We need a new tool for our customers who slit paper into narrow rolls: an air-powered gripper that hangs from a hoist, takes a roll by its rim and turns it between lying flat and standing upright, with one person guiding it. The rolls are 890 to 1190 mm across, 85 mm wide and up to 75 kg. People turn them by hand today, and backs and fingers get hurt. A quarter turn should take 6 seconds at most. I want the grip worth at least three times the roll's weight. A roll must stay held if the air fails, and nobody should be able to drop one that's still hanging.

It goes on the air balancer those plants already have. That lifts 200 kg in all, so the tool can weigh 125 kg at most. Its hook takes an eye 16 mm thick with a 30 mm hole, and headroom is tight: 2.1 m at most from the hook to the tool's lowest point. There's 6 bar air at the hoist, about 260 l/min, and no electricity, because of the paper dust. The balancer wants an air signal when a roll is gripped, and it can give us its lifting pressure. The operator's hands should stay at least 0.9 m behind the hook line. Short and tall people both use it, so give the hands 400 mm of height without bent wrists, and no more than 30 N to move them. It should turn about the hook by hand, at least 140 degrees each way.

We'll build about 20 a year. Aim for 9,000 euros each, parts and labour. We're a welding and machining shop with two fitters and no budget for moulds, dies or casting patterns.

# The design

**What the roll asks for**

A 75 kg roll weighs 736 N. Lying flat, it hangs under the tool on friction alone, so that position sets the grip. I take a friction of 0.5 between rubber and paper, which still has to be measured. Two jaws pressing with force F then hold 2 x 0.5 x F = F, so three times the weight needs at least 2.2 kN per jaw.

An 80 mm cylinder with a 20 mm rod pulls 0.6 x π/4 x (80² - 20²) = 2,827 N at 6 bar. That holds 3.8 times the roll, or about 3.5 times after a tenth is lost to the seals. A 63 mm bore holds only about twice. One 80 mm cylinder driving both jaws through a linkage splits its force and holds 1.9 times. So each jaw gets its own 80 mm cylinder, and the two lie back to back in a long beam.

Each has a stroke of 175 mm, and the jaws span 870 to 1,220 mm. That leaves 10 mm per side before the pistons bottom on the smallest roll, and 15 mm per side around the largest.

**Keeping the jaws together, and square to the roll**

Two cylinders on one valve won't stay in step. A rack and pinion would tie them, but its mesh needs setting and sits open to paper dust. I use a crank at the beam's middle with two tie rods on bought rod ends. With a 115 mm arm, the full travel swings it about 50 degrees either side of square, well away from dead centre. If one cylinder loses its air, the other still works both jaws and holds 1.9 times the roll, or about 1.7 times after seal friction.

The jaw faces are flat and parallel. A shallow vee looks as if it would centre the roll, but an off-centre roll would sit on one flank and twist out when flat. Flat faces press through the roll's centre wherever it sits. The price is that the operator centres it, to within about 50 mm.

The pad's middle stands 161 mm from the cylinder's axis, so clamping puts 2,827 x 0.161 = 455 N m into each carriage. Over ball blocks 118 mm apart that is 1.9 kN a block, against 17.8 kN rated. Two size 20 rails with four blocks per carriage carry it easily. The rails need true seats, and a welded beam isn't true, so all four seats and their shoulders are milled in one set-up after welding.

**Turning it over**

The roll's centre lies 195 mm along the beam from the tilt pivot and 259 mm out, 0.324 m in all. At worst that is 736 x 0.324 = 238 N m. The beam and jaws, about 68 kg at 0.22 m, add 147 N m, so the need never passes about 385 N m.

A rack-type rotary actuator with one 80 mm piston would need a pinion of about 130 mm radius for that. A plain cylinder on a lug 294 mm from the pivot does it with bought parts. Its shortest lever, with the beam laid right down, is 0.184 m: 2,827 x 0.184 = 520 N m, or about 470 after friction. The least it gives exceeds the most it is asked. I keep the 80 mm bore so that all three cylinders share seals, rod ends and rod pins.

The 450 mm stroke tilts the beam from just behind upright to 98.8 degrees. The extra beyond 90 levels the beam while the empty tool hangs handle-down.

**Getting the hook over the load**

With the hook straight above the pivot, an upright roll pulls the tool nose-down with 736 x 0.259 = 190 N m. Moving the hook 107 mm forward leaves 112 N m, which the frame and handle behind help to balance. But the beam rises 970 mm above the pivot, so the frame must run up behind it and reach over its top. That gives a C-shaped frame, with the tilt cylinder between its plates.

Bolted profiles would need many brackets and joints. Two laser-cut 6 mm S355 plates, 108 mm apart on tabbed ribs, locate themselves for welding and need no tooling. That choice is made on cost, and the windows take out weight. The beam is built the same way, with 5 mm sides and an 8 mm face.

At the top, a cross pin lets the frame find its own balance, and a thrust ball bearing rated 15.1 kN carries the 2 kN total. Three air lines pass the swivel, besides the pendant's own coiled pair. A three-way rotary union would cost a good deal, and nobody needs endless rotation, so the tubes loop outside and a stop ends the turn at 150 degrees each way. A 150 N sideways shove at the grips would put 150 x 1.16 / 0.018 = 9.7 kN on the 6 mm pin that locks the spindle's nut, and that nut carries the tool. So the stop is a tooth milled on the swivel's cap, which meets another under the eye's collar, 26.5 mm out. There the shove comes to 150 x 1.16 / 0.0265 = 6.6 kN. It bends the cap's tooth with about 110 MPa, less than half of what 6061 yields at. That is for a steady shove. The blow when the swinging tool meets its stop isn't in the sum, and has to be worked out before release.

**The handle**

A rigid handle would tip the wrists as it rises. Four links, 432 mm between pins, form a parallelogram that keeps the controls' angle. From 20 degrees below level to 40 above, the hands move 432 x (sin 20 + sin 40) = 425 mm. A lower stop would bring them too near the hook line when the tool hangs empty. Two 115 N gas springs carry the head. I allow 150 N for a shove on one grip: 150 N at 165 mm from the head plate puts 27 MPa in the 25 x 2.5 mm crossbar.

**Air that holds and air that lets go**

A pilot-operated check valve in each of the six cylinder ports traps the air if a tube bursts or the supply stops. The valves centre themselves, so beam and jaws move only while a button is held. The jaws close only on a roll that lies on the rests. Once the clamp pressure stands 5.3 bar over the other side, a memory valve keeps the grip fed and signals the balancer. At 4.5 bar the grip would be only 3.5 x 4.5 / 6 = 2.6 times the roll; 5.3 bar gives 3.5 x 5.3 / 6 = 3.1 times.

Release needs both hands, and a valve that the balancer's own pressure shuts while more than the empty tool and 15 kg hang on the hook. The stop button halts the beam and the jaws but leaves release alive, so that a caught hand can be freed. A lone operator can't free their own with one hand, so gripping must take both hands too. Tubes are 6 mm for work and 4 mm for pilots. They run mostly between the frame plates and loop past the pivot, and the pilot tubes to the controls are clipped under a lower link.

**Making and building twenty**

Flat steel parts are laser-cut, and pivots are reamed in line after welding. Jaws, lugs, carriages and crank are milled from 6061, which cuts quickly and keeps the moving parts light. Pins and the hook's spindle are turned from 42CrMo4. Cylinders, rails, valves, rod ends and gas springs are bought.

The fitters weld, ream, mill and powder coat first. The clamp cylinders go in through hatches in the beam's back, then come rails, carriages, crank and ties. The swivel is pinned to the frame, the beam to the frame, the tilt cylinder to both, and the handle and tubes go on last. For service, the covers come off the hatches and the valve plate slides out forward. Each check valve has a bleed button.

**Check against the brief**

- Rolls of 890 to 1,190 mm: met, with a jaw span of 870 to 1,220 mm.
- Grip of three times the weight: 3.5 times at the assumed friction and full pressure, and 3.1 times at the moment lifting may start. To be tested on real paper: there's room for only about 2% less friction than I assume, and below that the pads or the bore must change.
- Quarter turn: met, with 99.7 degrees of travel. Time: 4.5 s at 20 degrees a second, against 6 s; to be tested. A full stroke in 5 s takes about 190 l/min of the 260.
- Held on air failure: provided for; to be tested. No release while hanging: missed, and to be tested. There is no anti-tie-down unit, so a button wedged down defeats the two-hand rule; both releasing and gripping need one. If the balancer's pressure line comes off, the valve it should shut stays open, so a second valve must block release when that pressure is missing. It must still open at the lowest pressure a slack rope leaves, or a caught hand stays caught; that has to be checked on the balancer.
- Mass: the parts as drawn add up to about 116 kg, against 125; to be weighed. The valves still to be added, and any weight at the frame's front, must fit in the 9 kg left, which keeps tool and roll within the balancer's 200 kg.
- Hook to lowest point: met, 1.9 m at the worst tilt, against 2.1 m.
- Hook's eye, 16 mm thick with a 30 mm hole: met.
- Air only, balancer's signal and pressure lines: met.
- Hands 0.9 m behind the hook line: met with a roll on, about 1.01 m at worst, with the handle at its highest. Empty, with the tool hanging 11 degrees handle-down and the handle at its lowest, a stop at 30 degrees below level would let them come to 0.87 m. The stop at 20 degrees adds 432 x (cos 31 - cos 41) = 44 mm. That makes only 0.91 m, and the 11 degrees are an estimate, so the empty tool's hang must be measured.
- Hand height: met, 425 mm against 400. Effort: about 20 N estimated, against 30; to be tested.
- Swivel: met, 150 degrees each way against 140.
- 9,000 euros: not costed; parts and labour have to be priced before release. Laser-cut weldments, shared cylinder sizes, bought rod ends and no rotary union serve it.
- Twenty a year: no part needs a mould, die or pattern.

Some weak spots stay open, and one must change. Empty, the tool hangs an estimated 5 to 11 degrees handle-down, with no trim. If it measures more than 11, the frame needs a weight at the front to keep the hands 0.9 m back. The handle has no lock. A one-sided shove against its stop twists the links, and that needs a test. So does the swivel's stop. The hook's spindle and nut are drilled as a pair, so they are replaced as a pair. The balancer's own pendant isn't behind the stop button. The stop must halt the lift too; how has to be worked out with the balancer's maker.

The model that follows doesn't yet have the anti-tie-down units, gripping with both hands, the second release valve or a stop for the lift. Its valve plate is full, so where the added valves sit and how they are piped has to be worked out first. All of these hold up its release.

design.py (build123d, millimetres) builds the pieces and their assembly, and ends with product, the parts list, where each made piece names the folder of its shop programs. Its other words: bodies: what moves as one, the first standing still; joins: how the copies of a body hold; joints: a tree, each at 0 in the pose drawn; stops: copies that meet at the end of a range; loops: pins that close a linkage; cables: drawn only; order: each copy with the way it comes from, and how far; show: about six seconds of the product at work; stands: false if it is held, hung or bolted down; mounted: what a wall, door or bench holds; carries: the load of its use; yearly: how many are made in a year; spec: the ratings, loads, sizes and flows of such a product; drives: what moves each axis; tools: tool points with their payload; tolerances: datums, sizes and fits that matter, by piece. Part 1 of 4:

FILE: design.py
"""Pneumatic roll handling gripper: a hoist-hung truss frame, an air-tilted beam with two synchronised jaws, and a parallelogram handle."""
import math
from collections import namedtuple
from functools import cache

from build123d import *


UP = (Align.CENTER, Align.CENTER, Align.MIN)
DOWN = (Align.CENTER, Align.CENTER, Align.MAX)
PLUS_X, PLUS_Y, PLUS_Z = (1, 0, 0), (0, 1, 0), (0, 0, 1)
MINUS_X, MINUS_Y, MINUS_Z = (-1, 0, 0), (0, -1, 0), (0, 0, -1)
BOTH = (-1, 1)  # near side, far side

PITCH = {4: 0.7, 5: 0.8, 6: 1, 8: 1.25, 10: 1.5, 12: 1.75, 16: 1.5, 22: 1, 9.73: 0.907}
TAP_DRILL = {4: 3.3, 5: 4.2, 6: 5, 8: 6.8, 10: 8.5, 12: 10.2, 16: 14.5, 9.73: 8.8}
CLEAR = {4: 4.5, 5: 5.5, 6: 6.6, 8: 9, 10: 11}
G18 = 9.73  # ISO 228 pipe thread G1/8
RUN = 0.04  # play of a pin, taken off the pin
TIGHT = 0.01  # interference of a bearing's seat, k5
SLOT_PLAY = 0.4  # play of a tab in its slot
WELD_PLAY = 1  # end play between welded and painted faces
EDGE = 0.5  # lead-in chamfer
SUNK_HEAD = 2.24  # ISO 10642: head over thread

# A group of like holes: where they start, their size, the way they go, and how they are finished.
Holes = namedtuple("Holes", "spots d depth kind way counter sink", defaults=("drill", MINUS_Z, None, None))


def sin(degrees):
    return math.sin(math.radians(degrees))


def cos(degrees):
    return math.cos(math.radians(degrees))


# ---------------------------------------------------------------- pose
TILT = 13.5  # the beam's lean from upright
JAW_OPEN = 35  # each jaw's way from shut
LINK_ANGLE = 11  # the handle links above level

# ---------------------------------------------------------------- frame: x forward and z up from the tilt pivot
FRAME_T = 6
FRAME_GAP = 108  # between the plates
FRAME_TOP = 1136
FRAME_FRONT = -49
ARM_TIP = 167
FRAME_OUTLINE = [(ARM_TIP, FRAME_TOP, 10), (-369, FRAME_TOP, 12), (-511, 783, 25), (-464, 213, 10), (78, -77, 33), (FRAME_FRONT, 300, 60), (FRAME_FRONT, 988, 110), (ARM_TIP, 1008, 12)]
FRAME_WINDOWS = [
    [(-222, 805), (-102, 1089), (-322, 1089)],
    [(-355, 1050), (-455, 798), (-259, 766)],
    [(-92, 995), (-201, 739), (-92, 440)],
    [(-422, 325), (-258, 719), (-461, 752)],
    [(-229, 671), (-399, 264), (-100, 305)],
    [(-7, 22), (-86, 262), (-376, 216)],
]
WINDOW_R = 18
RIB_W, TAB_W = 40, 25
RIBS = [(-70, 1060, 90), (-70, 622, 90), (-278, 1112, 0), (-380, 1050, 68), (-442, 895, 68), (-380, 190, -28)]  # x, z, slope
RIB_HOLE_SPAN = 24  # for the regulator's screws and for tube ties
VALVE_RIB_AT, VALVE_RIB_L, VALVE_RIB_W, VALVE_RIB_T = (85, 1009), 120, 28, 5  # two ledges in the top arm carry the valve plate
RAM_ANCHOR = (-487, 781)
PIVOT_TUBE_D, PIVOT_TUBE_WALL, PIVOT_TUBE_L = 36, 7, 186
PIVOT_D, PIVOT_BUSH = 20, (20, 23, 16.5, 30, 1.5)  # bush: bore, seat, length, flange, flange thickness
RAM_PIN_D = 16
END_THREAD, END_DEPTH = 8, 18  # the screws in both ends of the pivot pin and the ram pin
RAM_SPACER_D = 22

# ---------------------------------------------------------------- swivel and hanger
HANGER_PIN_AT = (107, 1155)
HANGER_PIN_D, SMALL_BUSH = 16, (16, 18, 9, 24, 1)
HANGER_BASE_Z, HANGER_BASE_T, HANGER_BASE_W, HANGER_TAB = 1109, 12, 90, 36
HANGER_LUG_T, HANGER_LUG_W, HANGER_LUG_PEAK = 20, 60, 22
SWING = 15  # each way, until the lug's shoulder meets the flange
CHEEK_T, CHEEK_W, CHEEK_RISE, CHEEK_DROP, CHEEK_FOOT, CHEEK_GAP = 10, 72, 24, 17, 42, 23
FLANGE_D, FLANGE_T, FLANGE_CIRCLE = 107, 12, 86
CAP_RIM, CAP_D, CAP_H, CAP_BORE, CAP_ROOM = 8, 46, 40, 36, 20
THRUST_BORE, THRUST_D, THRUST_H, THRUST_BALL, THRUST_BALLS = 20, 35, 10, 5.556, 13  # bearing 51104
NUT_D, NUT_H, NUT_SPIGOT, NUT_THREAD, NUT_RELIEF = 30, 20, 6, 16, (13.7, 3)  # the round nut that carries the bearing, M16 x 1.5
SPINDLE_PIN_D, SPINDLE_PIN_L, SPINDLE_PIN_Z = 6, 30, 6  # it locks the nut
SWIVEL, FLANGE_BORE = 150, 43  # each way, until the cap's tooth meets the one under the eye's collar
TOOTH_X, TOOTH_TOP, TOOTH_HALF = (21, 30), 49, 18  # the cap's tooth: its reach from the axis, its top above the cap's foot, and half its angle
EYE_GROOVE_D, EYE_GROOVE_H = 36, 8  # milled under the eye's collar, all round but for its tooth; an 8 mm mill's corners clear the cap's tooth
EYE_COLLAR, EYE_COLLAR_H, EYE_TOP, EYE_H, EYE_LIFT = 62, 6, 44, 70, 2  # the eye and its spindle are one piece; the collar stands over the cap
EYE_D, EYE_Z, EYE_T, EYE_FLAT_Z = 30, 46, 16, 12  # for the hoist's hook
INLET_W, INLET_H, INLET_HEAD, INLET_TAIL, INLET_TOP_PORT, INLET_END_PORT = 20, 22, 12, 38, 18, 7.5

# ---------------------------------------------------------------- air cylinders: ISO 21287, 80 mm bore, with the male rod thread and the rear eye MP4 of ISO 15552
Ram = namedtuple("Ram", "stroke stop_tube extension port")
BORE, ROD_D, CAP_SIDE, CAP_L, DEAD_L, BARREL_SIDE, TIE_SQUARE, PORT_AT = 80, 20, 95.5, 18, 54, 93, 72, 8.2
CAP_BOLT, CAP_BOLT_L = 10, 20
RAM_EYE_L, RAM_EYE_W, RAM_EYE_R, RAM_FLANGE = 36, 50, 16, 14
NOSE_D, NOSE_L, ROD_OUT, ROD_THREAD, ROD_THREAD_L, ROD_NUT_H = 38, 18, 10, 16, 28, 8
TILT_RAM = Ram(450, 40, 20, MINUS_X)
CLAMP_RAM = Ram(175, 0, 50, MINUS_Y)  # the jaws span 870 to 1220, for rolls of 890 to 1190
AIR_BAR = 6
PULL = round(AIR_BAR / 10 * math.pi / 4 * (BORE**2 - ROD_D**2))
RodEnd = namedtuple("RodEnd", "bore ball_w eye_w eye_d ball_d reach thread_l neck flats hex_l")
BIG_END = RodEnd(16, 21, 15, 38, 28.6, 64, 28, 22, 22, 8)  # ISO 12240-4, M16 x 1.5
SMALL_END = RodEnd(10, 14, 10.5, 26, 19, 43, 20, 15, 17, 6.5)  # ISO 12240-4, M10
FORK_W, FORK_GAP = 50, 21.6
PIN_HEAD_H, PIN_END = 4, 4.5
RINGS = {16: (15.2, 1, 1.1, 1.7)}  # spiral rings in DIN 471 grooves: groove, thickness, groove width, wall

# ---------------------------------------------------------------- beam: x out of its face, z along it from its middle
BEAM_MIDDLE = 195  # above the pivot
BEAM_HALF, BEAM_W, SIDE_T = 775, 200, 5
BACK_X, FACE_X, FACE_T, FACE_W, BACK_T = 13, 157, 8, 212, 4
SEAT_DEPTH, SEAT_W, SEAT_START, SEAT_R = 2, 24, 296, 10  # the rails' seats and shoulders, milled in one set-up after welding
CROP_X, CROP_Z, EAR_R, EAR_ROOT = 105, 680, 24, 40
TRUSS_FIRST, TRUSS_PITCH, TRUSS_COUNT, TRUSS_X, TRUSS_HALF, TRUSS_R = 313, 93, 5, (49, 119), 58, 12
SIDE_TABS, SIDE_TAB_PITCH, SIDE_TAB_L, SIDE_NOTCH = 9, 180, 30, 12  # a notch stands beside each rail screw
BACK_END, BACK_W, NOTCH_W, NOTCH_UP = 665, 195, 128, 175
HATCH_UP, HATCH_DOWN = 185, -645  # the clamp cylinders go in through the back
COVER_T, COVER_W, COVER_SCREW_SPAN, COVER_EDGE = 2, 160, 144, 20
Cover = namedtuple("Cover", "start end screws")
UPPER_COVER, LOWER_COVER = Cover(175, BACK_END, 4), Cover(-BACK_END, -295, 3)
RAM_X, RAM_Z, ACCESS_D = 86, 146, 26  # the clamp cylinders' rear pins
LUG_PIN = (-4, 294)  # the tilt cylinder's pin, from the pivot
LUG_L, LUG_FOOT, LUG_FLANK, LUG_PEAK, LUG_R, LUG_SCREWS, LUG_WINDOW = 140, 6, 38, 29, 21, (114, 26), 56
DOUBLER_T, DOUBLER_L, ANCHOR_DOUBLER_L, ANCHOR_DOUBLER_Z = 10, 144, 76, 130  # under the tilt lug and the clamp cylinders' anchors
ANCHOR_CHEEK, ANCHOR_GAP, ANCHOR_R, ANCHOR_HEEL, ANCHOR_SLOT, ANCHOR_SCREW_Z, ANCHOR_SCREW_SPAN = 19, 50.6, 19, 51, 18, 115, 50
FACE_SLOT_W, FACE_SLOT_Z = 56, (503, 746)
FACE_WINDOWS, FACE_WINDOW_W = [(185, 250), (375, 485)], 70
TUBE_HOLE_D = 24

# ---------------------------------------------------------------- jaws
RAIL_L, RAIL_Z, RAIL_Y, RAIL_W, RAIL_H, RAIL_WAIST, RAIL_PITCH, RAIL_HOLES, RAIL_SINK = 460, 538, 62, 20, 17.5, 14.6, 60, 8, 8.5  # size 20 profile rail
BLOCK_H, BLOCK_GAP, BLOCK_W, BLOCK_L, BLOCK_STEEL, BLOCK_HOLES, BLOCK_SPAN = 30, 4.6, 44, 77.5, 50.5, (36, 32), 118
CARRIAGE_L, CARRIAGE_W, CARRIAGE_T, CARRIAGE_Z = 195, 170, 25, 505
DRIVE_L, DRIVE_R, DRIVE_SLOT, DRIVE_SCREWS, DRIVE_FOOT = 60, 22, 23, (40, 30), -6  # the foot stands a little inward of the pin
ROLL_D, ROLL_W, CORE_D = 940, 85, 76
JAW_W, JAW_H, JAW_HEEL, JAW_TIP = 140, 68, 65, 12
JAW_SCREW_Z, JAW_SCREW_PITCH, JAW_DOWEL_Z, DOWEL_D, DOWEL_L = 491, 36, 513, 8, 20
PAD_T, PAD_L, PAD_H = 3, 136, 62
ARM_T, ARM_PIN_Z, ARM_SCREW_Z, ARM_END = 25, 298, (443, 507), 515
CRANK_R, CRANK_X, CRANK_T, CRANK_HUB, CRANK_END, CRANK_SLOT, CRANK_ANGLE = 115, 160, 37.6, 24, 14, 44, 28
CRANK_CHEEK, CRANK_GAP = 13, 14.4
BOSS_D, BOSS_L, BOSS_SPIGOT_D, BOSS_PROUD, BOSS_SOCKET = 50, 44, 28, 1.7, 19.7  # the socket carries the axle's shoulder
TIE_D, TIE_IN, TIE_THREAD_L = 10, 15, 28
REST_Z, REST_W, REST_L, REST_H, REST_SCREW_SPAN = 333, 80, 32, 59, 50  # the rests keep the roll 6 clear of the carriages
REST_SLEEVE_D, REST_SLEEVE_L, WASHER_T = 12, 12, 1.6  # the screws bear on sleeves, not on the plastic
SENSOR_Z, SENSOR_SIZE, SENSOR_SCREW_SPAN, SENSOR_HOLE_Y = -277, (40, 26, 20), 28, 59
DISTRIBUTOR_Z, DISTRIBUTOR_SIZE, DISTRIBUTOR_SCREW_SPAN = -52, (72, 44, 39), 20

# ---------------------------------------------------------------- handle
UPPER_PIVOT, LOWER_PIVOT = (-451, 335), (-442, 225)
LINK_L, LINK_H, LINK_T, LINK_Y, LINK_TAIL = 432, 24, 10, 42, 48
LINK_RANGE = (-20, 40)  # any lower, and the empty tool's handle comes too near the hook line
STOP_D, STOP_REACH = 16, 42
AXLE_D, HEAD_AXLE_L, LINK_BUSH, LINK_WASHER_T = 12, 107.5, (12, 14, 9, 20, 1), 1
SPRING_PIN_AT, SPRING_PIN_D, SPRING_PIN_BODY, SPRING_Y, SPACER_L = 40, 8, 12, 31.5, 5
GAS_L, GAS_STROKE, GAS_ROD, GAS_TUBE, GAS_BODY, GAS_EYE, GAS_EYE_T, GAS_END = 485, 200, 8, 18, 242, 16, 10, 20
CLIP_AT, CLIP_D, CLIP_DROP, CLIP_W, CLIP_T = 228, 14, 27, 12, 0.8
HEAD_T, HEAD_Y, HEAD_R, HEAD_BAR_R = 6, 34.5, 17, 22
HEAD_WINDOW = [(-14, -80), (12, -97), (7, -22)]
BAR_AT, BAR_D, BAR_WALL, BAR_L = (-28, -62), 25, 2.5, 450  # from the head's upper pin
CONTROL_Y, CONTROL_ANGLES = 205, (40, 25)  # each control is clamped and pinned at its own slope
CONTROL_X, CONTROL_W, CONTROL_T, CONTROL_RISE = (-70, 42), 70, 6, 24
CLAMP_L, CLAMP_W, CLAMP_SCREW_SPAN, CLAMP_SLIT, CLAMP_EAR, CLAMP_R = 58, 24, 44, 1, 10, 19
CLAMP_PIN_D, CLAMP_PIN_L = 6, 40  # a roll pin through each clamp and the bar takes a hand's full force
POST_X, POST_L, POST_W, POST_H, POST_SCREW_SPAN, GRIP_RISE, GRIP_BEND = -56, 28, 30, 48, 15, 34, 16
GRIP_BAR_D, GRIP_BAR_L, GRIP_D, GRIP_STUD, GRIP_STUD_L, GRIP_NECK = 22, 120, 30, 12, 16, (9.4, 3)
TOMMY_D, TOMMY_AT = 6, 108  # the grip bar is tightened by this cross hole
PENDANT_OUTLINE, PENDANT_W = [(-35, 0), (30, 0), (30, 61, 6), (-40, 72, 3)], 62
BOX_SCREWS = [(18, -24), (18, 24)]
STATION_X, STATION_Y, STATION_H, BUTTON_D = (-40, 32), (-72, 76), 40, 22
TILT_BUTTONS, RELEASE_BUTTON, STOP_AT, GAUGE_AT = [(-23, -15), (-23, 15)], (-23, -53), (10, 55), (12, 0)
STOP_HEAD, STOP_H, GAUGE_D = 40, 32, 27  # the stop stands free, above the other buttons
GUARD_T, GUARD_W, GUARD_SPAN, GUARD_H, GUARD_X, GUARD_Z, GUARD_HOLE_SPAN, GUARD_HOLE_Z = 2, 36, 39, 61, -22, 20, 20, 8  # it roofs the release button alone
TRIGGER_AT, TRIGGER_SIZE, TRIGGER_SCREW_SPAN, TRIGGER_BUTTON_D, TRIGGER_BUTTON_Z = (-47, -24), (30, 22, 34), 20, 18, 22

# ---------------------------------------------------------------- valves and tubes
# The valves stand in a row on their plate. Each has its place along the plate, its width, and its ports' places across it: first those for 6 mm tube, then those for 4 mm.
Valve = namedtuple("Valve", "x width work pilot")
VALVES = {
    "Air manifold": Valve(-5, 20, {"tilt": -15, "clamp": -5, "in": 35}, {"station": -35, "load": 5}),
    "Tilt valve": Valve(32, 24, {"P": -15, "A": 15, "B": 25}, {"14": -35, "12": -25}),
    "Clamp valve": Valve(57, 24, {"P": -5, "A": 15, "B": 25}, {"14": -35, "A tap": -15, "B tap": 5, "12": 35}),
    "Shuttle valve": Valve(82, 20, {}, {"out": -35, "hold": -5, "through": 15, "in": 25}),
    "Grip pressure valve": Valve(107, 20, {}, {"gauge": -35, "out": -25, "A": -15, "B": 5, "in": 15}),
    "Load valve": Valve(132, 20, {"hoist": -15}, {"reset": -35, "set": -25, "hold": -5, "P": 5}),
    "Set-down valve": Valve(157, 20, {"hoist": -5}, {"reset": -35, "in": -25, "out": 35}),
}
VALVE_L, VALVE_H, VALVE_SCREW_SPAN, SHUT_OFF_D, SHUT_OFF_L = 100, 25, 88, 18, 32
VALVE_PLATE_X, VALVE_PLATE_W, VALVE_PLATE_SCREWS = (-22, 165), 104, (80, 72)
CHECK_SIZE, CHECK_LIFT, CHECK_SHIFT, CHECK_PILOT_Y = (32, 24, 16), 4, 8, 5  # the check valves in the cylinders' ports
REGULATOR_SIDE = 40
ELBOW_RISE, ELBOW_REACH, SOCKET_H = 14, 21, 3
WORK_TUBE, PILOT_TUBE = 6, 4
GUIDE_AT, GUIDE_SLOPE, GUIDE_W, GUIDE_T, GUIDE_Y = (-360, 415), -23, 34, 3, 25
GROMMET_HOLE = 20
BUNDLE_R = 4.3  # the six pilot tubes lie on this circle, without their spiral wrap
LEVELS = (42, 49, 56)  # the tubes that leave the valves lie this high above them, one over another
UNDER_RAM = [(-533, 790), (-521, 712), (-480, 675), (-358, 550), (-325, 503)]  # all tubes pass behind the tilt cylinder's pin and under its barrel
PILOT_WAY = [(-130, 1104), (-230, 1124), (-300, 1124), (-363, 1124), (-474, 848), *UNDER_RAM]  # outside the ribs, between the plates
CLAMP_WAY = [(-150, 1142), (-255, 1172), (-322, 1150), (-338, 1020), (-345, 895), (-435, 832), (-485, 826), *UNDER_RAM]
BEAM_WAY = [(-345, 200), (-262, 165), (-165, 180), (-62, 165), (-45, 70)]  # the loop gives the slack for the tilt
COIL_START, COIL_END, COIL_R, COIL_TURNS = (-800, -205, 515), (-400, -110, 1295), 18, 19

# ---------------------------------------------------------------- sizes that follow
PIVOT_HEIGHT = (BEAM_HALF - BEAM_MIDDLE) * cos(TILT) + FACE_X * sin(TILT)  # puts the beam's lower tip at z = 0
INNER_X = FACE_X - FACE_T
BACK_OUT = BACK_X - BACK_T
RAIL_X = FACE_X - SEAT_DEPTH
CARRIAGE_X = RAIL_X + BLOCK_H
JAW_X = CARRIAGE_X + CARRIAGE_T
ROLL_X = FACE_X + REST_H
LUG_Z = LUG_PIN[1] - BEAM_MIDDLE
JAW_Z = ROLL_D / 2 + PAD_T
TIE_X = CRANK_X + CRANK_CHEEK + CRANK_GAP / 2
ARM_Y = (CARRIAGE_W + ARM_T) / 2
CRANK_PIN = (-CRANK_R * cos(CRANK_ANGLE), -CRANK_R * sin(CRANK_ANGLE))
TIE_SPAN = math.dist(CRANK_PIN, (-ARM_Y, ARM_PIN_Z))
TIE_L = round(TIE_SPAN - 2 * (SMALL_END.reach - TIE_IN))
LINK_STEP = (LOWER_PIVOT[0] - UPPER_PIVOT[0], LOWER_PIVOT[1] - UPPER_PIVOT[1])
FLANGE_Z = HANGER_PIN_AT[1] + CHEEK_RISE
CAP_Z = FLANGE_Z + FLANGE_T
VALVE_PLATE_Z = VALVE_RIB_AT[1] + VALVE_RIB_T
RAIL_SCREW_Z = [end * (RAIL_Z + (k - (RAIL_HOLES - 1) / 2) * RAIL_PITCH) for end in (1, -1) for k in range(RAIL_HOLES)]


def ram_face(ram):
    """From the rear pin to the front cap's face."""
    return RAM_EYE_L + DEAD_L + ram.stroke + ram.stop_tube


def rod_shoulder(ram):
    """From the rear pin to where the rod's thread begins, with the rod drawn in."""
    return ram_face(ram) + ROD_OUT + ram.extension


def ram_shut(ram):
    """From pin to pin with the rod drawn in."""
    return rod_shoulder(ram) + ROD_NUT_H + BIG_END.reach


DRIVE_Z = RAM_Z + ram_shut(CLAMP_RAM) + JAW_OPEN


# ================================================================ features that many pieces share
def place(origin=(0, 0, 0), z=PLUS_Z, x=None):
    return Plane(origin=origin, x_dir=x, z_dir=z).location


def outline(corners, radius=0):
    """A polygon of corners (x, y) or (x, y, fillet radius)."""
    with BuildSketch() as shape:
        Polygon(*[corner[:2] for corner in corners], align=None)
        for x, y, *own in corners:
            if own or radius:
                fillet(shape.vertices().sort_by_distance((x, y, 0))[0], own[0] if own else radius)
    return shape.sketch


def belt(circles):
    """The outline that a belt takes round circles (x, y, r), given anticlockwise."""
    pairs = list(zip(circles, circles[1:] + circles[:1]))
    normals = [math.degrees(math.atan2(b[1] - a[1], b[0] - a[0]) - math.acos((a[2] - b[2]) / math.dist(a[:2], b[:2]))) for a, b in pairs]
    with BuildSketch() as shape:
        with BuildLine():
            for (a, b), normal, following in zip(pairs, normals, normals[1:] + normals[:1]):
                Line(*[(x + r * cos(normal), y + r * sin(normal)) for x, y, r in (a, b)])
                CenterArc(b[:2], b[2], normal, (following - normal) % 360)
        make_face()
    return shape.sketch


def grid(span_x, span_y, z, x=0, y=0):
    return [(x + i * span_x / 2, y + j * span_y / 2, z) for i in (BOTH if span_x else [0]) for j in (BOTH if span_y else [0])]


def pilot_depth(holes):
    """A blind thread's tap drill goes three pitches deeper."""
    return holes.depth + math.ceil(3 * PITCH[holes.d])


def reamed(spots, d, depth, way=MINUS_Z):
    """Reamed holes, with a lead-in where they start."""
    return Holes(spots, d, depth, "ream", way, sink=d + 2 * EDGE)


def far_end(holes):
    """The same lead-in where the holes come out."""
    return holes._replace(spots=[tuple(Vector(spot) + Vector(holes.way) * holes.depth) for spot in holes.spots], depth=EDGE, kind="chamfer", way=tuple(-v for v in holes.way))


def reamed_through(spots, d, depth):
    return [reamed(spots, d, depth), far_end(reamed(spots, d, depth))]


def drill(*groups):
    """Cuts groups of holes into the part that is being built. Kinds: drill, passage (with the drill's point), ream, chamfer, tap (through), blind tap."""
    for holes in groups:
        with Locations(*[place(spot, -Vector(holes.way)) for spot in holes.spots]):
            Cylinder(holes.d / 2, holes.depth, align=DOWN, mode=Mode.SUBTRACT)
            if holes.kind == "blind tap":
                Cylinder(TAP_DRILL[holes.d] / 2, pilot_depth(holes), align=DOWN, mode=Mode.SUBTRACT)
            if holes.kind == "passage":
                with Locations((0, 0, -holes.depth)):
                    Cone(0, holes.d / 2, 0.3 * holes.d, align=DOWN, mode=Mode.SUBTRACT)
            if holes.counter:
                Cylinder(holes.counter[0] / 2, holes.counter[1], align=DOWN, mode=Mode.SUBTRACT)
            if holes.sink:
                Cone(holes.d / 2, holes.sink / 2, (holes.sink - holes.d) / 2, align=DOWN, mode=Mode.SUBTRACT)


def turned(profile):
    """A body turned about z from its outside profile of (diameter, z)."""
    with BuildPart() as body:
        with BuildSketch(Plane.XZ):
            Polygon((0, profile[0][1]), *[(d / 2, z) for d, z in profile], (0, profile[-1][1]), align=None)
        revolve(axis=Axis.Z)
    return body.part


def shaft(d, length, edge=EDGE):
    return [(d - 2 * edge, 0), (d, edge), (d, length - edge), (d - 2 * edge, length)]


def end_holes(d, depth, length):
    return [Holes([(0, 0, length)], d, depth, "blind tap"), Holes([(0, 0, 0)], d, depth, "blind tap", PLUS_Z)]


def hexagon(flats, z, height, mode=Mode.ADD):
    with BuildSketch(Plane.XY.offset(z)) as shape:
        RegularPolygon(flats / 2, 6, major_radius=False)
    extrude(shape.sketch, amount=height, mode=mode)


def sockets(spots, way, tube):
    """Push-in sockets on a bought valve: a collar, and the bore that takes the tube."""
    with Locations(*[place(spot, way) for spot in spots]):
        Cylinder(tube / 2 + 1.5, SOCKET_H, align=UP)
        Cylinder(tube / 2 + 0.1, 16, mode=Mode.SUBTRACT)


# ================================================================ frame
FRAME_HOLES = reamed_through([(*RAM_ANCHOR, FRAME_T)], RAM_PIN_D, FRAME_T) + reamed_through([(*UPPER_PIVOT, FRAME_T), (*LOWER_PIVOT, FRAME_T)], AXLE_D, FRAME_T)


@cache
def make_frame_plate():
    with BuildPart() as plate:
        with BuildSketch():
            add(outline(FRAME_OUTLINE))
            for window in FRAME_WINDOWS:
                add(outline(window, WINDOW_R), mode=Mode.SUBTRACT)
            with Locations(*[Location((x, z), slope) for x, z, slope in RIBS]):
                Rectangle(TAB_W + SLOT_PLAY, FRAME_T + SLOT_PLAY, mode=Mode.SUBTRACT)
            with Locations((HANGER_PIN_AT[0], HANGER_BASE_Z + HANGER_BASE_T / 2)):
                Rectangle(HANGER_TAB + SLOT_PLAY, HANGER_BASE_T + SLOT_PLAY, mode=Mode.SUBTRACT)
            Circle((PIVOT_TUBE_D + SLOT_PLAY) / 2, mode=Mode.SUBTRACT)
        extrude(amount=FRAME_T)
        drill(*FRAME_HOLES)
    return plate.part


@cache
def make_frame_rib():
    with BuildPart() as rib:
        with BuildSketch():
            Rectangle(RIB_W, FRAME_GAP)
            Rectangle(TAB_W, FRAME_GAP + 2 * FRAME_T)
            with GridLocations(0, RIB_HOLE_SPAN, 1, 2):
                Circle(CLEAR[6] / 2, mode=Mode.SUBTRACT)
        extrude(amount=FRAME_T)
    return rib.part


VALVE_RIB_Y = (FRAME_GAP - VALVE_RIB_W) / 2
VALVE_RIB_HOLES = Holes(grid(VALVE_PLATE_SCREWS[0], 0, 0, y=VALVE_PLATE_SCREWS[1] / 2 - VALVE_RIB_Y), CLEAR[5], VALVE_RIB_T, way=PLUS_Z)


@cache
def make_valve_rib():
    with BuildPart() as rib:
        with BuildSketch():
            Rectangle(VALVE_RIB_L, VALVE_RIB_W)
        extrude(amount=VALVE_RIB_T)
        drill(VALVE_RIB_HOLES)
    return rib.part


VALVE_PLATE_HOLES = [
    Holes([spot for valve in VALVES.values() for spot in grid(0, VALVE_SCREW_SPAN, FRAME_T, valve.x)], 4, FRAME_T, "tap"),
    Holes(grid(*VALVE_PLATE_SCREWS, FRAME_T, VALVE_RIB_AT[0]), 5, FRAME_T, "tap"),
]


@cache
def make_valve_plate():
    with BuildPart() as plate:
        with BuildSketch():
            with Locations((sum(VALVE_PLATE_X) / 2, 0)):
                RectangleRounded(VALVE_PLATE_X[1] - VALVE_PLATE_X[0], VALVE_PLATE_W, 4)
            with Locations((VALVES["Air manifold"].x, 0)):
                Circle(SHUT_OFF_D / 2 + 1, mode=Mode.SUBTRACT)
        extrude(amount=FRAME_T)
        drill(*VALVE_PLATE_HOLES)
    return plate.part


@cache
def make_tube_guide():
    with BuildPart() as guide:
        with BuildSketch():
            Rectangle(GUIDE_W, FRAME_GAP)
            with GridLocations(0, 2 * GUIDE_Y, 1, 2):
                Circle(GROMMET_HOLE / 2, mode=Mode.SUBTRACT)
        extrude(amount=GUIDE_T)
    return guide.part


@cache
def make_hanger_base():
    with BuildPart() as base:
        with BuildSketch():
            Rectangle(HANGER_BASE_W, FRAME_GAP)
            Rectangle(HANGER_TAB, FRAME_GAP + 2 * FRAME_T)
            Rectangle(HANGER_TAB + SLOT_PLAY, HANGER_LUG_T + SLOT_PLAY, mode=Mode.SUBTRACT)
        extrude(amount=HANGER_BASE_T)
    return base.part


HANGER_LUG_HOLES = reamed_through([(0, 0, HANGER_LUG_T)], SMALL_BUSH[1], HANGER_LUG_T)


@cache
def make_hanger_lug():
    foot = HANGER_BASE_Z + HANGER_BASE_T - HANGER_PIN_AT[1]
    half = HANGER_LUG_W / 2
    shoulder = (CHEEK_RISE - half * sin(SWING)) / cos(SWING)
    with BuildPart() as lug:
        with BuildSketch():
            add(outline([(-half, foot), (half, foot), (half, shoulder), (0, HANGER_LUG_PEAK, 20), (-half, shoulder)]))
            with Locations((0, foot - HANGER_BASE_T / 2)):
                Rectangle(HANGER_TAB, HANGER_BASE_T)
        extrude(amount=HANGER_LUG_T)
        drill(*HANGER_LUG_HOLES)
    return lug.part


PIVOT_TUBE_HOLES = reamed_through([(0, 0, PIVOT_TUBE_L)], PIVOT_BUSH[1], PIVOT_TUBE_L)


@cache
def make_pivot_tube():
    with BuildPart() as tube:
        Cylinder(PIVOT_TUBE_D / 2, PIVOT_TUBE_L, align=UP)
        drill(*PIVOT_TUBE_HOLES)
    return tube.part


@cache
def make_link_stop():
    with BuildPart() as stop:
        Cylinder(STOP_D / 2, FRAME_GAP, align=UP)
    return stop.part


# ================================================================ swivel
FLANGE_SPOTS = [(FLANGE_CIRCLE / 2 * cos(a), FLANGE_CIRCLE / 2 * sin(a)) for a in (0, 180, 90, 270)]
FLANGE_HOLES = [Holes([(x, y, FLANGE_T) for x, y in FLANGE_SPOTS], CLEAR[8], FLANGE_T)]
CHEEK_HOLES = reamed_through([(0, 0, CHEEK_T)], HANGER_PIN_D, CHEEK_T)


@cache
def make_swivel_flange():
    with BuildPart() as flange:
        Cylinder(FLANGE_D / 2, FLANGE_T, align=UP)
        Cylinder(FLANGE_BORE / 2, FLANGE_T, align=UP, mode=Mode.SUBTRACT)
        drill(*FLANGE_HOLES)
    return flange.part


@cache
def make_swivel_cheek():
    with BuildPart() as cheek:
        with BuildSketch():
            add(outline([(-CHEEK_W / 2, CHEEK_RISE), (-CHEEK_W / 2, 0, 12), (-CHEEK_FOOT / 2, -CHEEK_DROP, 10), (CHEEK_FOOT / 2, -CHEEK_DROP, 10), (CHEEK_W / 2, 0, 12), (CHEEK_W / 2, CHEEK_RISE)]))
        extrude(amount=CHEEK_T)
        drill(*CHEEK_HOLES)
    return cheek.part


CAP_PROFILE = [(FLANGE_D, 0), (FLANGE_D, CAP_RIM - EDGE), (FLANGE_D - 2 * EDGE, CAP_RIM), (CAP_D + 4, CAP_RIM), (CAP_D, CAP_RIM + 2), (CAP_D, CAP_H - 3), (CAP_D - 6, CAP_H)]
CAP_HOLES = [Holes([(x, y, CAP_RIM) for x, y in FLANGE_SPOTS], CLEAR[8], CAP_RIM)]


def stop_tooth(near, far, half):
    """A tooth of the swivel's stop, between two places on x; its flanks point at the axis."""
    slope = sin(half) / cos(half)
    return outline([(near, -near * slope), (far, -far * slope), (far, far * slope), (near, near * slope)])


@cache
def make_swivel_cap():
    with BuildPart() as cap:
        add(turned(CAP_PROFILE))
        extrude(stop_tooth(*TOOTH_X, TOOTH_HALF), amount=TOOTH_TOP, dir=PLUS_Z)
        drill(Holes([(0, 0, 0)], CAP_BORE, CAP_ROOM, way=PLUS_Z, sink=CAP_BORE + 2 * EDGE), Holes([(0, 0, CAP_H)], PIVOT_BUSH[1], CAP_H, sink=PIVOT_BUSH[1] + 2 * EDGE), *CAP_HOLES)
    return cap.part


NUT_L, NUT_Z = NUT_H + NUT_SPIGOT, CAP_ROOM - THRUST_H - NUT_H
NUT_PROFILE = [(NUT_D - 2 * EDGE, 0), (NUT_D, EDGE), (NUT_D, NUT_H), (THRUST_BORE + TIGHT, NUT_H), (THRUST_BORE + TIGHT, NUT_L - EDGE), (THRUST_BORE + TIGHT - 2 * EDGE, NUT_L)]
NUT_BORE = Holes([(0, 0, 0)], NUT_THREAD, NUT_L, "tap", PLUS_Z)
NUT_PIN_HOLE = Holes([(-NUT_D / 2, 0, SPINDLE_PIN_Z)], SPINDLE_PIN_D, NUT_D, "ream", PLUS_X)


@cache
def make_spindle_nut():
    with BuildPart() as nut:
        add(turned(NUT_PROFILE))
        drill(NUT_BORE, NUT_PIN_HOLE)
    return nut.part


# The eye bolt's origin is its collar's underside. Its pin hole lies at the stud's end, below the threads that carry the load.
# The nut meets its shoulder at any angle, so that hole is drilled and reamed through nut and stud together, after plating; the two stay a marked pair
EYE_END = NUT_Z - CAP_H - EYE_LIFT
EYE_SHOULDER, JOURNAL_D = EYE_END + NUT_L, THRUST_BORE - RUN
EYE_SHANK = [(NUT_THREAD - 2, EYE_END), (NUT_THREAD, EYE_END + 1), (NUT_THREAD, EYE_SHOULDER), (JOURNAL_D - 2 * EDGE, EYE_SHOULDER), (JOURNAL_D, EYE_SHOULDER + EDGE), (JOURNAL_D, 0), (EYE_COLLAR - 2 * EDGE, 0), (EYE_COLLAR, EDGE)]
EYE_HEAD = [(EYE_COLLAR, EYE_COLLAR_H), (EYE_TOP, EYE_H - 6), (EYE_TOP - 12, EYE_H)]
EYE_HOLE = Holes([(0, EYE_T / 2, EYE_Z)], EYE_D, EYE_T, way=MINUS_Y, sink=EYE_D + 2 * EDGE)
EYE_PIN_HOLE = Holes([(-NUT_THREAD / 2, 0, EYE_END + SPINDLE_PIN_Z)], SPINDLE_PIN_D, NUT_THREAD, "ream", PLUS_X)


@cache
def make_eye_bolt():
    with BuildSketch() as groove:
        Circle(EYE_COLLAR / 2 + 1)
        Circle(EYE_GROOVE_D / 2, mode=Mode.SUBTRACT)
        add(stop_tooth(-1, -EYE_COLLAR, 180 - SWIVEL - TOOTH_HALF), mode=Mode.SUBTRACT)
    with BuildPart() as bolt:
        add(turned(EYE_SHANK + EYE_HEAD))
        extrude(groove.sketch, amount=EYE_GROOVE_H, dir=PLUS_Z, mode=Mode.SUBTRACT)  # leaves the collar's tooth
        with BuildSketch(Plane.XY.offset(EYE_SHOULDER)):
            Circle(NUT_THREAD / 2)
            Circle(NUT_RELIEF[0] / 2, mode=Mode.SUBTRACT)
        extrude(amount=-NUT_RELIEF[1], mode=Mode.SUBTRACT)  # thread relief
        with Locations(*grid(0, EYE_T + EYE_COLLAR, EYE_FLAT_Z)):
            Box(EYE_COLLAR, EYE_COLLAR, EYE_H, align=UP, mode=Mode.SUBTRACT)  # the eye's flats
        drill(EYE_HOLE, far_end(EYE_HOLE), EYE_PIN_HOLE)
    return bolt.part


def pin_profile(d, grip):
    """A headed pin: the head's underside is at z = 0, and its ring's groove lies beyond the grip."""
    head, shank, end = d + 3, d - RUN, grip + PIN_END
    return [(head - 2, -PIN_HEAD_H), (head, 1 - PIN_HEAD_H), (head, 0), (shank, 0), (shank, end - EDGE), (shank - 2 * EDGE, end)]


def headed_pin(d, grip):
    groove, _, width, _ = RINGS[d]
    with BuildPart() as pin:
        add(turned(pin_profile(d, grip)))
        with BuildSketch(Plane.XY.offset(grip)):
            Circle(d / 2)
            Circle(groove / 2, mode=Mode.SUBTRACT)
        extrude(amount=width, mode=Mode.SUBTRACT)
    return pin.part


HANGER_GRIP, FORK_GRIP = CHEEK_GAP + 2 * CHEEK_T + WELD_PLAY, FORK_W + 0.6


@cache
def make_hanger_pin():
    return headed_pin(HANGER_PIN_D, HANGER_GRIP)


@cache
def make_rod_pin():
    return headed_pin(BIG_END.bore, FORK_GRIP)


INLET_OUTLINE = [(-INLET_W / 2, -INLET_TAIL), (INLET_W / 2, -INLET_TAIL), (INLET_W / 2, INLET_HEAD), (-INLET_W / 2, INLET_HEAD)]
INLET_HOLES = [Holes([(0, 0, INLET_H)], CLEAR[8], INLET_H), Holes([(0, -INLET_TOP_PORT, INLET_H)], G18, 8, "blind tap"), Holes([(0, -INLET_TAIL, INLET_END_PORT)], G18, 8, "blind tap", PLUS_Y)]
INLET_PASSAGES = [port._replace(d=TAP_DRILL[G18], depth=depth, kind="passage") for port, depth in zip(INLET_HOLES[1:], (INLET_H - INLET_END_PORT + 1, INLET_TAIL - INLET_TOP_PORT + 2))]


@cache
def make_inlet_block():
    with BuildPart() as block:
        extrude(outline(INLET_OUTLINE, 2), amount=INLET_H, dir=PLUS_Z)
        drill(*INLET_HOLES, *INLET_PASSAGES)
    return block.part


# ================================================================ tilt
PIVOT_PIN_L, RAM_PIN_L = BEAM_W, FRAME_GAP + 2 * FRAME_T
RAM_SPACER_L = (FRAME_GAP - RAM_EYE_W - WELD_PLAY) / 2
RAM_SPACER_BORE = Holes([(0, 0, RAM_SPACER_L)], RAM_PIN_D + 0.2, RAM_SPACER_L)


@cache
def make_pivot_pin():
    with BuildPart() as pin:
        add(turned(shaft(PIVOT_D - RUN, PIVOT_PIN_L)))
        drill(*end_holes(END_THREAD, END_DEPTH, PIVOT_PIN_L))
    return pin.part


@cache
def make_ram_pin():
    with BuildPart() as pin:
        add(turned(shaft(RAM_PIN_D - RUN, RAM_PIN_L)))
        drill(*end_holes(END_THREAD, END_DEPTH, RAM_PIN_L))
    return pin.part


@cache
def make_ram_spacer():
    with BuildPart() as spacer:
        add(turned(shaft(RAM_SPACER_D, RAM_SPACER_L)))
        drill(RAM_SPACER_BORE)
    return spacer.part


LUG_BASE = BACK_OUT - LUG_PIN[0]
LUG_TOP = LUG_BASE - LUG_FOOT
LUG_OUTLINE = [(LUG_BASE, -LUG_L / 2), (LUG_BASE, LUG_L / 2), (LUG_TOP, LUG_L / 2), (LUG_TOP, LUG_FLANK, 12), (-LUG_PEAK, 0, LUG_R), (LUG_TOP, -LUG_FLANK, 12), (LUG_TOP, -LUG_L / 2)]
FORK_BORE = reamed_through([(0, 0, FORK_W / 2)], BIG_END.bore, FORK_W)
LUG_HOLES = Holes([(LUG_TOP, y, z) for y, z, _ in grid(*LUG_SCREWS, 0)], CLEAR[8], LUG_FOOT, way=PLUS_X)
WINDOW_CORNER = 9


def lug_window():
    """The rod end's eye reaches through the lug's foot."""
    with BuildSketch(Plane.YZ) as window:
        RectangleRounded(LUG_WINDOW, FORK_GAP, WINDOW_CORNER)
    return window.sketch


@cache
def make_tilt_lug():
    with BuildPart() as lug:
        extrude(outline(LUG_OUTLINE), amount=FORK_W / 2, both=True)
        with Locations((LUG_TOP, 0, 0)):
            Box(2 * LUG_PEAK, LUG_L, FORK_GAP, align=(Align.MAX, Align.CENTER, Align.CENTER), mode=Mode.SUBTRACT)
        extrude(lug_window(), amount=LUG_BASE, mode=Mode.SUBTRACT)
        drill(*FORK_BORE, LUG_HOLES)
    return lug.part


# ================================================================ beam
SIDE_HOLES = reamed_through([(0, -BEAM_MIDDLE, SIDE_T)], PIVOT_D, SIDE_T)


@cache
def make_beam_side():
    ear = [(BACK_X, EAR_ROOT - BEAM_MIDDLE, 12), (-EAR_R, EAR_R - 5 - BEAM_MIDDLE, EAR_R), (-EAR_R, 5 - EAR_R - BEAM_MIDDLE, EAR_R), (BACK_X, -EAR_ROOT - BEAM_MIDDLE, 12)]
    with BuildPart() as side:
        with BuildSketch():
            add(outline([(INNER_X, -BEAM_HALF), (INNER_X, BEAM_HALF), (CROP_X, BEAM_HALF, 12), (BACK_X, CROP_Z, 12), *ear, (BACK_X, -CROP_Z, 12), (CROP_X, -BEAM_HALF, 12)]))
            with Locations((INNER_X + FACE_T / 2, 0)):
                with GridLocations(0, SIDE_TAB_PITCH, 1, SIDE_TABS):
                    Rectangle(FACE_T, SIDE_TAB_L)
            with Locations(*[(INNER_X, z) for z in RAIL_SCREW_Z]):
                RectangleRounded(2 * SIDE_NOTCH, SIDE_NOTCH, 3, mode=Mode.SUBTRACT)
            for end in BOTH:
                for k in range(TRUSS_COUNT):
                    z = end * (TRUSS_FIRST + k * TRUSS_PITCH)
                    base, peak = TRUSS_X if k % 2 else TRUSS_X[::-1]
                    add(outline([(base, z - TRUSS_HALF), (base, z + TRUSS_HALF), (peak, z)], TRUSS_R), mode=Mode.SUBTRACT)
            with Locations((RAM_X, RAM_Z), (RAM_X, -RAM_Z)):
                Circle(ACCESS_D / 2, mode=Mode.SUBTRACT)
        extrude(amount=SIDE_T)
        drill(*SIDE_HOLES)
    return side.part


RAIL_HOLES_IN_FACE = Holes([(side * RAIL_Y, z, FACE_T - SEAT_DEPTH) for end in (0, 1) for side in BOTH for z in RAIL_SCREW_Z[end * RAIL_HOLES:(end + 1) * RAIL_HOLES]], 5, FACE_T - SEAT_DEPTH, "tap")
FACE_HOLES = [
    Holes(grid(REST_SCREW_SPAN, 2 * REST_Z, FACE_T), 6, FACE_T, "tap"),
    Holes(grid(SENSOR_SCREW_SPAN, 0, FACE_T, y=SENSOR_Z) + grid(DISTRIBUTOR_SCREW_SPAN, 0, FACE_T, y=DISTRIBUTOR_Z), 4, FACE_T, "tap"),
]
SEAT_Y = RAIL_Y - RAIL_W / 2 + SEAT_W / 2  # each rail is pushed against its seat's inner shoulder


@cache
def make_beam_face():
    with BuildPart() as face:
        with BuildSketch():
            RectangleRounded(FACE_W, 2 * BEAM_HALF, 4)
            with GridLocations(BEAM_W - SIDE_T, SIDE_TAB_PITCH, 2, SIDE_TABS):
                Rectangle(SIDE_T + 2 * SLOT_PLAY, SIDE_TAB_L + SLOT_PLAY, mode=Mode.SUBTRACT)
            for width, (inner, outer) in [(FACE_SLOT_W, FACE_SLOT_Z), *[(FACE_WINDOW_W, window) for window in FACE_WINDOWS]]:
                with GridLocations(0, inner + outer, 1, 2):
                    RectangleRounded(width, outer - inner, 6, mode=Mode.SUBTRACT)
            with GridLocations(ANCHOR_SCREW_SPAN, 2 * ANCHOR_SCREW_Z, 2, 2):
                Circle(CLEAR[10] / 2, mode=Mode.SUBTRACT)
            with Locations((SENSOR_HOLE_Y, SENSOR_Z)):
                Circle(TUBE_HOLE_D / 2, mode=Mode.SUBTRACT)
            Circle((BOSS_SPIGOT_D + SLOT_PLAY) / 2, mode=Mode.SUBTRACT)
        extrude(amount=FACE_T)
        with BuildSketch(Plane.XY.offset(FACE_T)):
            with GridLocations(2 * SEAT_Y, 2 * BEAM_HALF, 2, 2):
                RectangleRounded(SEAT_W, 2 * (BEAM_HALF - SEAT_START), SEAT_R)
        extrude(amount=-SEAT_DEPTH, mode=Mode.SUBTRACT)
        drill(RAIL_HOLES_IN_FACE, *FACE_HOLES)
    return face.part


def back_outline(end, floor):
    """A back plate from the pivot's ear to one end, notched for the frame's nose."""
    start, tip = end * EAR_ROOT - BEAM_MIDDLE + end * 5, end * BACK_END
    half, gap = BACK_W / 2, NOTCH_W / 2
    return outline([(-half, start), (-gap, start, 4), (-gap, floor, 10), (gap, floor, 10), (gap, start, 4), (half, start), (half, tip), (-half, tip)])


def cover_holes(cover):
    pitch = (cover.end - cover.start - 2 * COVER_EDGE) / (cover.screws - 1)
    return Holes([spot for k in range(cover.screws) for spot in grid(COVER_SCREW_SPAN, 0, 0, y=cover.start + COVER_EDGE + k * pitch)], 5, BACK_T, "tap", PLUS_Z)


@cache
def make_upper_back():
    with BuildPart() as back:
        with BuildSketch():
            add(back_outline(1, NOTCH_UP - BEAM_MIDDLE))
            with Locations((0, BACK_END)):
                RectangleRounded(NOTCH_W, 2 * (BACK_END - HATCH_UP), 10, mode=Mode.SUBTRACT)
            with Locations((0, LUG_Z)):
                RectangleRounded(FORK_GAP, LUG_WINDOW, WINDOW_CORNER, mode=Mode.SUBTRACT)
                with GridLocations(*LUG_SCREWS[::-1], 2, 2):
                    Circle(CLEAR[8] / 2, mode=Mode.SUBTRACT)
        extrude(amount=BACK_T)
        drill(cover_holes(UPPER_COVER))
    return back.part


@cache
def make_lower_back():
    with BuildPart() as back:
        extrude(back_outline(-1, HATCH_DOWN), amount=BACK_T, dir=PLUS_Z)
        drill(cover_holes(LOWER_COVER))
    return back.part


def cover_plate(cover):
    with BuildPart() as plate:
        with BuildSketch():
            with Locations((0, (cover.start + cover.end) / 2)):
                RectangleRounded(COVER_W, cover.end - cover.start, 6)
            with Locations(*cover_holes(cover).spots):
                Circle(CLEAR[5] / 2, mode=Mode.SUBTRACT)
        extrude(amount=COVER_T)
    return plate.part


@cache
def make_upper_cover():
    return cover_plate(UPPER_COVER)


@cache
def make_lower_cover():
    return cover_plate(LOWER_COVER)


DOUBLER_HOLES = [Holes(grid(*LUG_SCREWS[::-1], DOUBLER_T), 8, DOUBLER_T, "tap")]


@cache
def make_lug_doubler():
    with BuildPart() as doubler:
        with BuildSketch():
            Rectangle(BEAM_W - 2 * SIDE_T, DOUBLER_L)
            RectangleRounded(FORK_GAP, LUG_WINDOW, WINDOW_CORNER, mode=Mode.SUBTRACT)
        extrude(amount=DOUBLER_T)
        drill(*DOUBLER_HOLES)
    return doubler.part


BOSS_SHOULDER = BOSS_L - FACE_T - BOSS_PROUD
BOSS_PROFILE = [(BOSS_D - 2 * EDGE, 0), (BOSS_D, EDGE), (BOSS_D, BOSS_SHOULDER), (BOSS_SPIGOT_D, BOSS_SHOULDER), (BOSS_SPIGOT_D, BOSS_L - EDGE), (BOSS_SPIGOT_D - 2 * EDGE, BOSS_L)]
BOSS_BORE = reamed([(0, 0, BOSS_L)], SMALL_BUSH[0], BOSS_SOCKET)
BOSS_THREAD = Holes([(0, 0, BOSS_L - BOSS_SOCKET)], 12, BOSS_L - BOSS_SOCKET, "tap")


@cache
def make_crank_boss():
    with BuildPart() as boss:
        add(turned(BOSS_PROFILE))
        drill(BOSS_BORE, BOSS_THREAD)
    return boss.part


ANCHOR_DOUBLER_HOLES = [reamed([(0, RAM_Z - ANCHOR_DOUBLER_Z, 0)], DOWEL_D + 0.05, DOUBLER_T, PLUS_Z)]  # a slip fit: the dowel stays in the anchor


@cache
def make_anchor_doubler():
    with BuildPart() as doubler:
        with BuildSketch():
            Rectangle(BEAM_W - 2 * SIDE_T, ANCHOR_DOUBLER_L)
            with Locations(*grid(ANCHOR_SCREW_SPAN, 0, 0, y=ANCHOR_SCREW_Z - ANCHOR_DOUBLER_Z)):
                Circle(CLEAR[10] / 2, mode=Mode.SUBTRACT)
        extrude(amount=DOUBLER_T)
        drill(*ANCHOR_DOUBLER_HOLES)
    return doubler.part


ANCHOR_BASE = INNER_X - DOUBLER_T - RAM_X
ANCHOR_OUTLINE = [(ANCHOR_BASE, -ANCHOR_HEEL), (ANCHOR_BASE, ANCHOR_R), (-ANCHOR_R, ANCHOR_R, 15), (-ANCHOR_R, -ANCHOR_R + 4, 15), (ANCHOR_BASE / 2, -ANCHOR_HEEL, 10)]
ANCHOR_W = ANCHOR_GAP + 2 * ANCHOR_CHEEK
ANCHOR_BORE = reamed([(0, 0, ANCHOR_W / 2)], RAM_PIN_D, ANCHOR_CHEEK)
ANCHOR_THREAD = Holes([(0, 0, -ANCHOR_GAP / 2)], 12, ANCHOR_CHEEK, "tap")
ANCHOR_HOLES = Holes([(ANCHOR_BASE, ANCHOR_SCREW_Z - RAM_Z, side * ANCHOR_SCREW_SPAN / 2) for side in BOTH], 10, 25, "blind tap", MINUS_X)
ANCHOR_DOWEL_HOLE = reamed([(ANCHOR_BASE, 0, 0)], DOWEL_D, 12, MINUS_X)

@cache
def make_ram_anchor():
    with BuildPart() as anchor:
        extrude(outline(ANCHOR_OUTLINE), amount=ANCHOR_W / 2, both=True)
        with Locations((ANCHOR_SLOT, 0, 0)):
            Box(ANCHOR_BASE, 3 * ANCHOR_HEEL, ANCHOR_GAP, align=(Align.MAX, Align.CENTER, Align.CENTER), mode=Mode.SUBTRACT)
        drill(ANCHOR_BORE, ANCHOR_THREAD, ANCHOR_HOLES, ANCHOR_DOWEL_HOLE._replace(depth=ANCHOR_DOWEL_HOLE.depth + 1, kind="passage"))
    return anchor.part


# ================================================================ carriages and jaws
CARRIAGE_OUTLINE = [(-CARRIAGE_W / 2, -CARRIAGE_L / 2), (CARRIAGE_W / 2, -CARRIAGE_L / 2), (CARRIAGE_W / 2, CARRIAGE_L / 2), (-CARRIAGE_W / 2, CARRIAGE_L / 2)]
BLOCK_SPOTS = grid(2 * RAIL_Y, BLOCK_SPAN, 0)
JAW_SCREW_X = [(k - 1.5) * JAW_SCREW_PITCH for k in range(4)]
CARRIAGE_BLOCK_HOLES = Holes([spot for x, y, _ in BLOCK_SPOTS for spot in grid(*BLOCK_HOLES[::-1], CARRIAGE_T, x, y)], CLEAR[5], CARRIAGE_T, counter=(10, 10))
CARRIAGE_DRIVE_HOLES = Holes(grid(*DRIVE_SCREWS[::-1], CARRIAGE_T, y=DRIVE_Z + DRIVE_FOOT - CARRIAGE_Z), CLEAR[8], CARRIAGE_T, counter=(15, 9))
CARRIAGE_JAW_HOLES = Holes([(x, JAW_SCREW_Z - CARRIAGE_Z, 0) for x in JAW_SCREW_X], CLEAR[10], CARRIAGE_T, way=PLUS_Z, counter=(18, 11))
CARRIAGE_DOWEL_HOLES = reamed(grid(2 * JAW_SCREW_PITCH, 0, CARRIAGE_T, y=JAW_DOWEL_Z - CARRIAGE_Z), DOWEL_D, CARRIAGE_T)
CARRIAGE_ARM_HOLES = Holes([(-CARRIAGE_W / 2, z - CARRIAGE_Z, CARRIAGE_T / 2) for z in ARM_SCREW_Z], 8, 16, "blind tap", PLUS_X)


@cache
def make_carriage_plate():
    with BuildPart() as plate:
        extrude(outline(CARRIAGE_OUTLINE, 3), amount=CARRIAGE_T, dir=PLUS_Z)
        drill(CARRIAGE_BLOCK_HOLES, CARRIAGE_DRIVE_HOLES, CARRIAGE_JAW_HOLES, CARRIAGE_DOWEL_HOLES, CARRIAGE_ARM_HOLES)
    return plate.part


DRIVE_BASE = CARRIAGE_X - RAM_X
DRIVE_SPAN = (DRIVE_FOOT - DRIVE_L / 2, DRIVE_FOOT + DRIVE_L / 2)
DRIVE_OUTLINE = [(DRIVE_BASE, DRIVE_SPAN[0]), (DRIVE_BASE, DRIVE_SPAN[1]), (-DRIVE_R, DRIVE_SPAN[1], 18), (-DRIVE_R, 2 - DRIVE_R, 18), (DRIVE_BASE / 2, DRIVE_SPAN[0], 40)]
DRIVE_HOLES = Holes([(DRIVE_BASE, y, z) for y, z, _ in grid(*DRIVE_SCREWS, 0, DRIVE_FOOT)], 8, 17, "blind tap", MINUS_X)


@cache
def make_drive_lug():
    with BuildPart() as lug:
        extrude(outline(DRIVE_OUTLINE), amount=FORK_W / 2, both=True)
        with Locations((DRIVE_SLOT, 0, 0)):
            Box(DRIVE_BASE, 2 * DRIVE_L, FORK_GAP, align=(Align.MAX, Align.CENTER, Align.CENTER), mode=Mode.SUBTRACT)
        drill(*FORK_BORE, DRIVE_HOLES)
    return lug.part


# The jaws' faces are flat and parallel, so they press through the roll's centre even where the tool is set on it off-centre
JAW_OUTLINE = [(-JAW_W / 2, 0, 2), (JAW_W / 2, 0, 2), (JAW_W / 2, JAW_HEEL, 2), (-JAW_W / 2, JAW_HEEL, 2)]
JAW_LAND = 3
JAW_HOLES = Holes([(x, JAW_SCREW_Z - JAW_Z, 0) for x in JAW_SCREW_X], 10, 19, "blind tap", PLUS_Z)
JAW_DOWEL_HOLES = reamed(grid(2 * JAW_SCREW_PITCH, 0, 0, y=JAW_DOWEL_Z - JAW_Z), DOWEL_D + 0.05, 13, PLUS_Z)  # a slip fit: the dowels stay in the carriage


@cache
def make_jaw():
    with BuildPart() as jaw:
        extrude(outline(JAW_OUTLINE), amount=JAW_H, dir=PLUS_Z)
        with BuildSketch(Plane.YZ):
            Polygon((JAW_HEEL, JAW_LAND), (JAW_HEEL, JAW_H), (JAW_TIP, JAW_H), align=None)
        extrude(amount=JAW_W, both=True, mode=Mode.SUBTRACT)
        drill(JAW_HOLES, JAW_DOWEL_HOLES)
    return jaw.part


@cache
def make_jaw_pad():
    with BuildPart() as pad:
        with BuildSketch():
            RectangleRounded(PAD_L, PAD_H, 3)
        extrude(amount=PAD_T)
    return pad.part


ARM_TOP, ARM_FORK = JAW_X - 1, ARM_PIN_Z + 19
ARM_NOSE, ARM_OUT, SLOT_X = ARM_PIN_Z - 12, CRANK_X + CRANK_T, (CRANK_X + CRANK_CHEEK, CRANK_X + CRANK_CHEEK + CRANK_GAP)
ARM_OUTLINE = [
    (ARM_TOP, ARM_END, 3), (CARRIAGE_X + 2, ARM_END, 3), (CRANK_X, ARM_END - 60, 20), (CRANK_X, ARM_NOSE, 2),
    (SLOT_X[0], ARM_NOSE), (SLOT_X[0], ARM_FORK, 5.5), (SLOT_X[1], ARM_FORK, 5.5), (SLOT_X[1], ARM_NOSE),
    (ARM_OUT, ARM_NOSE, 2), (ARM_OUT, ARM_SCREW_Z[0] - 22, 8), (ARM_TOP, ARM_SCREW_Z[0] - 10, 4),
]
ARM_HOLES = Holes([(CARRIAGE_X + CARRIAGE_T / 2, z, ARM_T) for z in ARM_SCREW_Z], CLEAR[8], ARM_T, counter=(14, 9))
ARM_BORE = reamed([(ARM_OUT, ARM_PIN_Z, ARM_T / 2)], SMALL_END.bore, ARM_OUT - SLOT_X[1], MINUS_X)
ARM_THREAD = Holes([(SLOT_X[0], ARM_PIN_Z, ARM_T / 2)], 8, CRANK_CHEEK, "tap", MINUS_X)


@cache
def make_carriage_arm():
    with BuildPart() as arm:
        extrude(outline(ARM_OUTLINE), amount=ARM_T, dir=PLUS_Z)
        drill(ARM_HOLES, ARM_BORE, ARM_THREAD)
    return arm.part


CRANK_CIRCLES = [(CRANK_R, 0, CRANK_END), (0, 0, CRANK_HUB), (-CRANK_R, 0, CRANK_END), (0, 0, CRANK_HUB)]
CRANK_BORE = reamed_through([(0, 0, CRANK_T)], SMALL_BUSH[1], CRANK_T)
CRANK_PIN_BORES = reamed(grid(2 * CRANK_R, 0, CRANK_T), SMALL_END.bore, CRANK_T - CRANK_CHEEK - CRANK_GAP)
CRANK_THREADS = Holes(grid(2 * CRANK_R, 0, CRANK_CHEEK), 8, CRANK_CHEEK, "tap")


@cache
def make_crank():
    with BuildPart() as crank:
        extrude(belt(CRANK_CIRCLES), amount=CRANK_T, dir=PLUS_Z)
        with Locations(*grid(2 * CRANK_R, 0, CRANK_CHEEK)):
            Box(2 * CRANK_SLOT, 2 * CRANK_HUB, CRANK_GAP, align=UP, mode=Mode.SUBTRACT)
        drill(*CRANK_BORE, CRANK_PIN_BORES, CRANK_THREADS)
    return crank.part


@cache
def make_tie_rod():
    return turned(shaft(TIE_D, TIE_L, 1))


REST_OUTLINE = [(-REST_W / 2, -REST_L / 2), (REST_W / 2, -REST_L / 2), (REST_W / 2, REST_L / 2), (-REST_W / 2, REST_L / 2)]
REST_HOLES = Holes(grid(REST_SCREW_SPAN, 0, REST_H), REST_SLEEVE_D + 0.2, REST_H, counter=(19, REST_H - REST_SLEEVE_L))


@cache
def make_roll_rest():
    with BuildPart() as rest:
        extrude(outline(REST_OUTLINE, 5), amount=REST_H, dir=PLUS_Z)
        drill(REST_HOLES)
    return rest.part


# ================================================================ handle
LINK_BORES = reamed([(0, 0, LINK_T), (LINK_L, 0, LINK_T)], LINK_BUSH[1], LINK_T)


def spring_pin_hole(x):
    return Holes([(x, 0, LINK_T)], CLEAR[5], LINK_T, sink=SUNK_HEAD * 5)
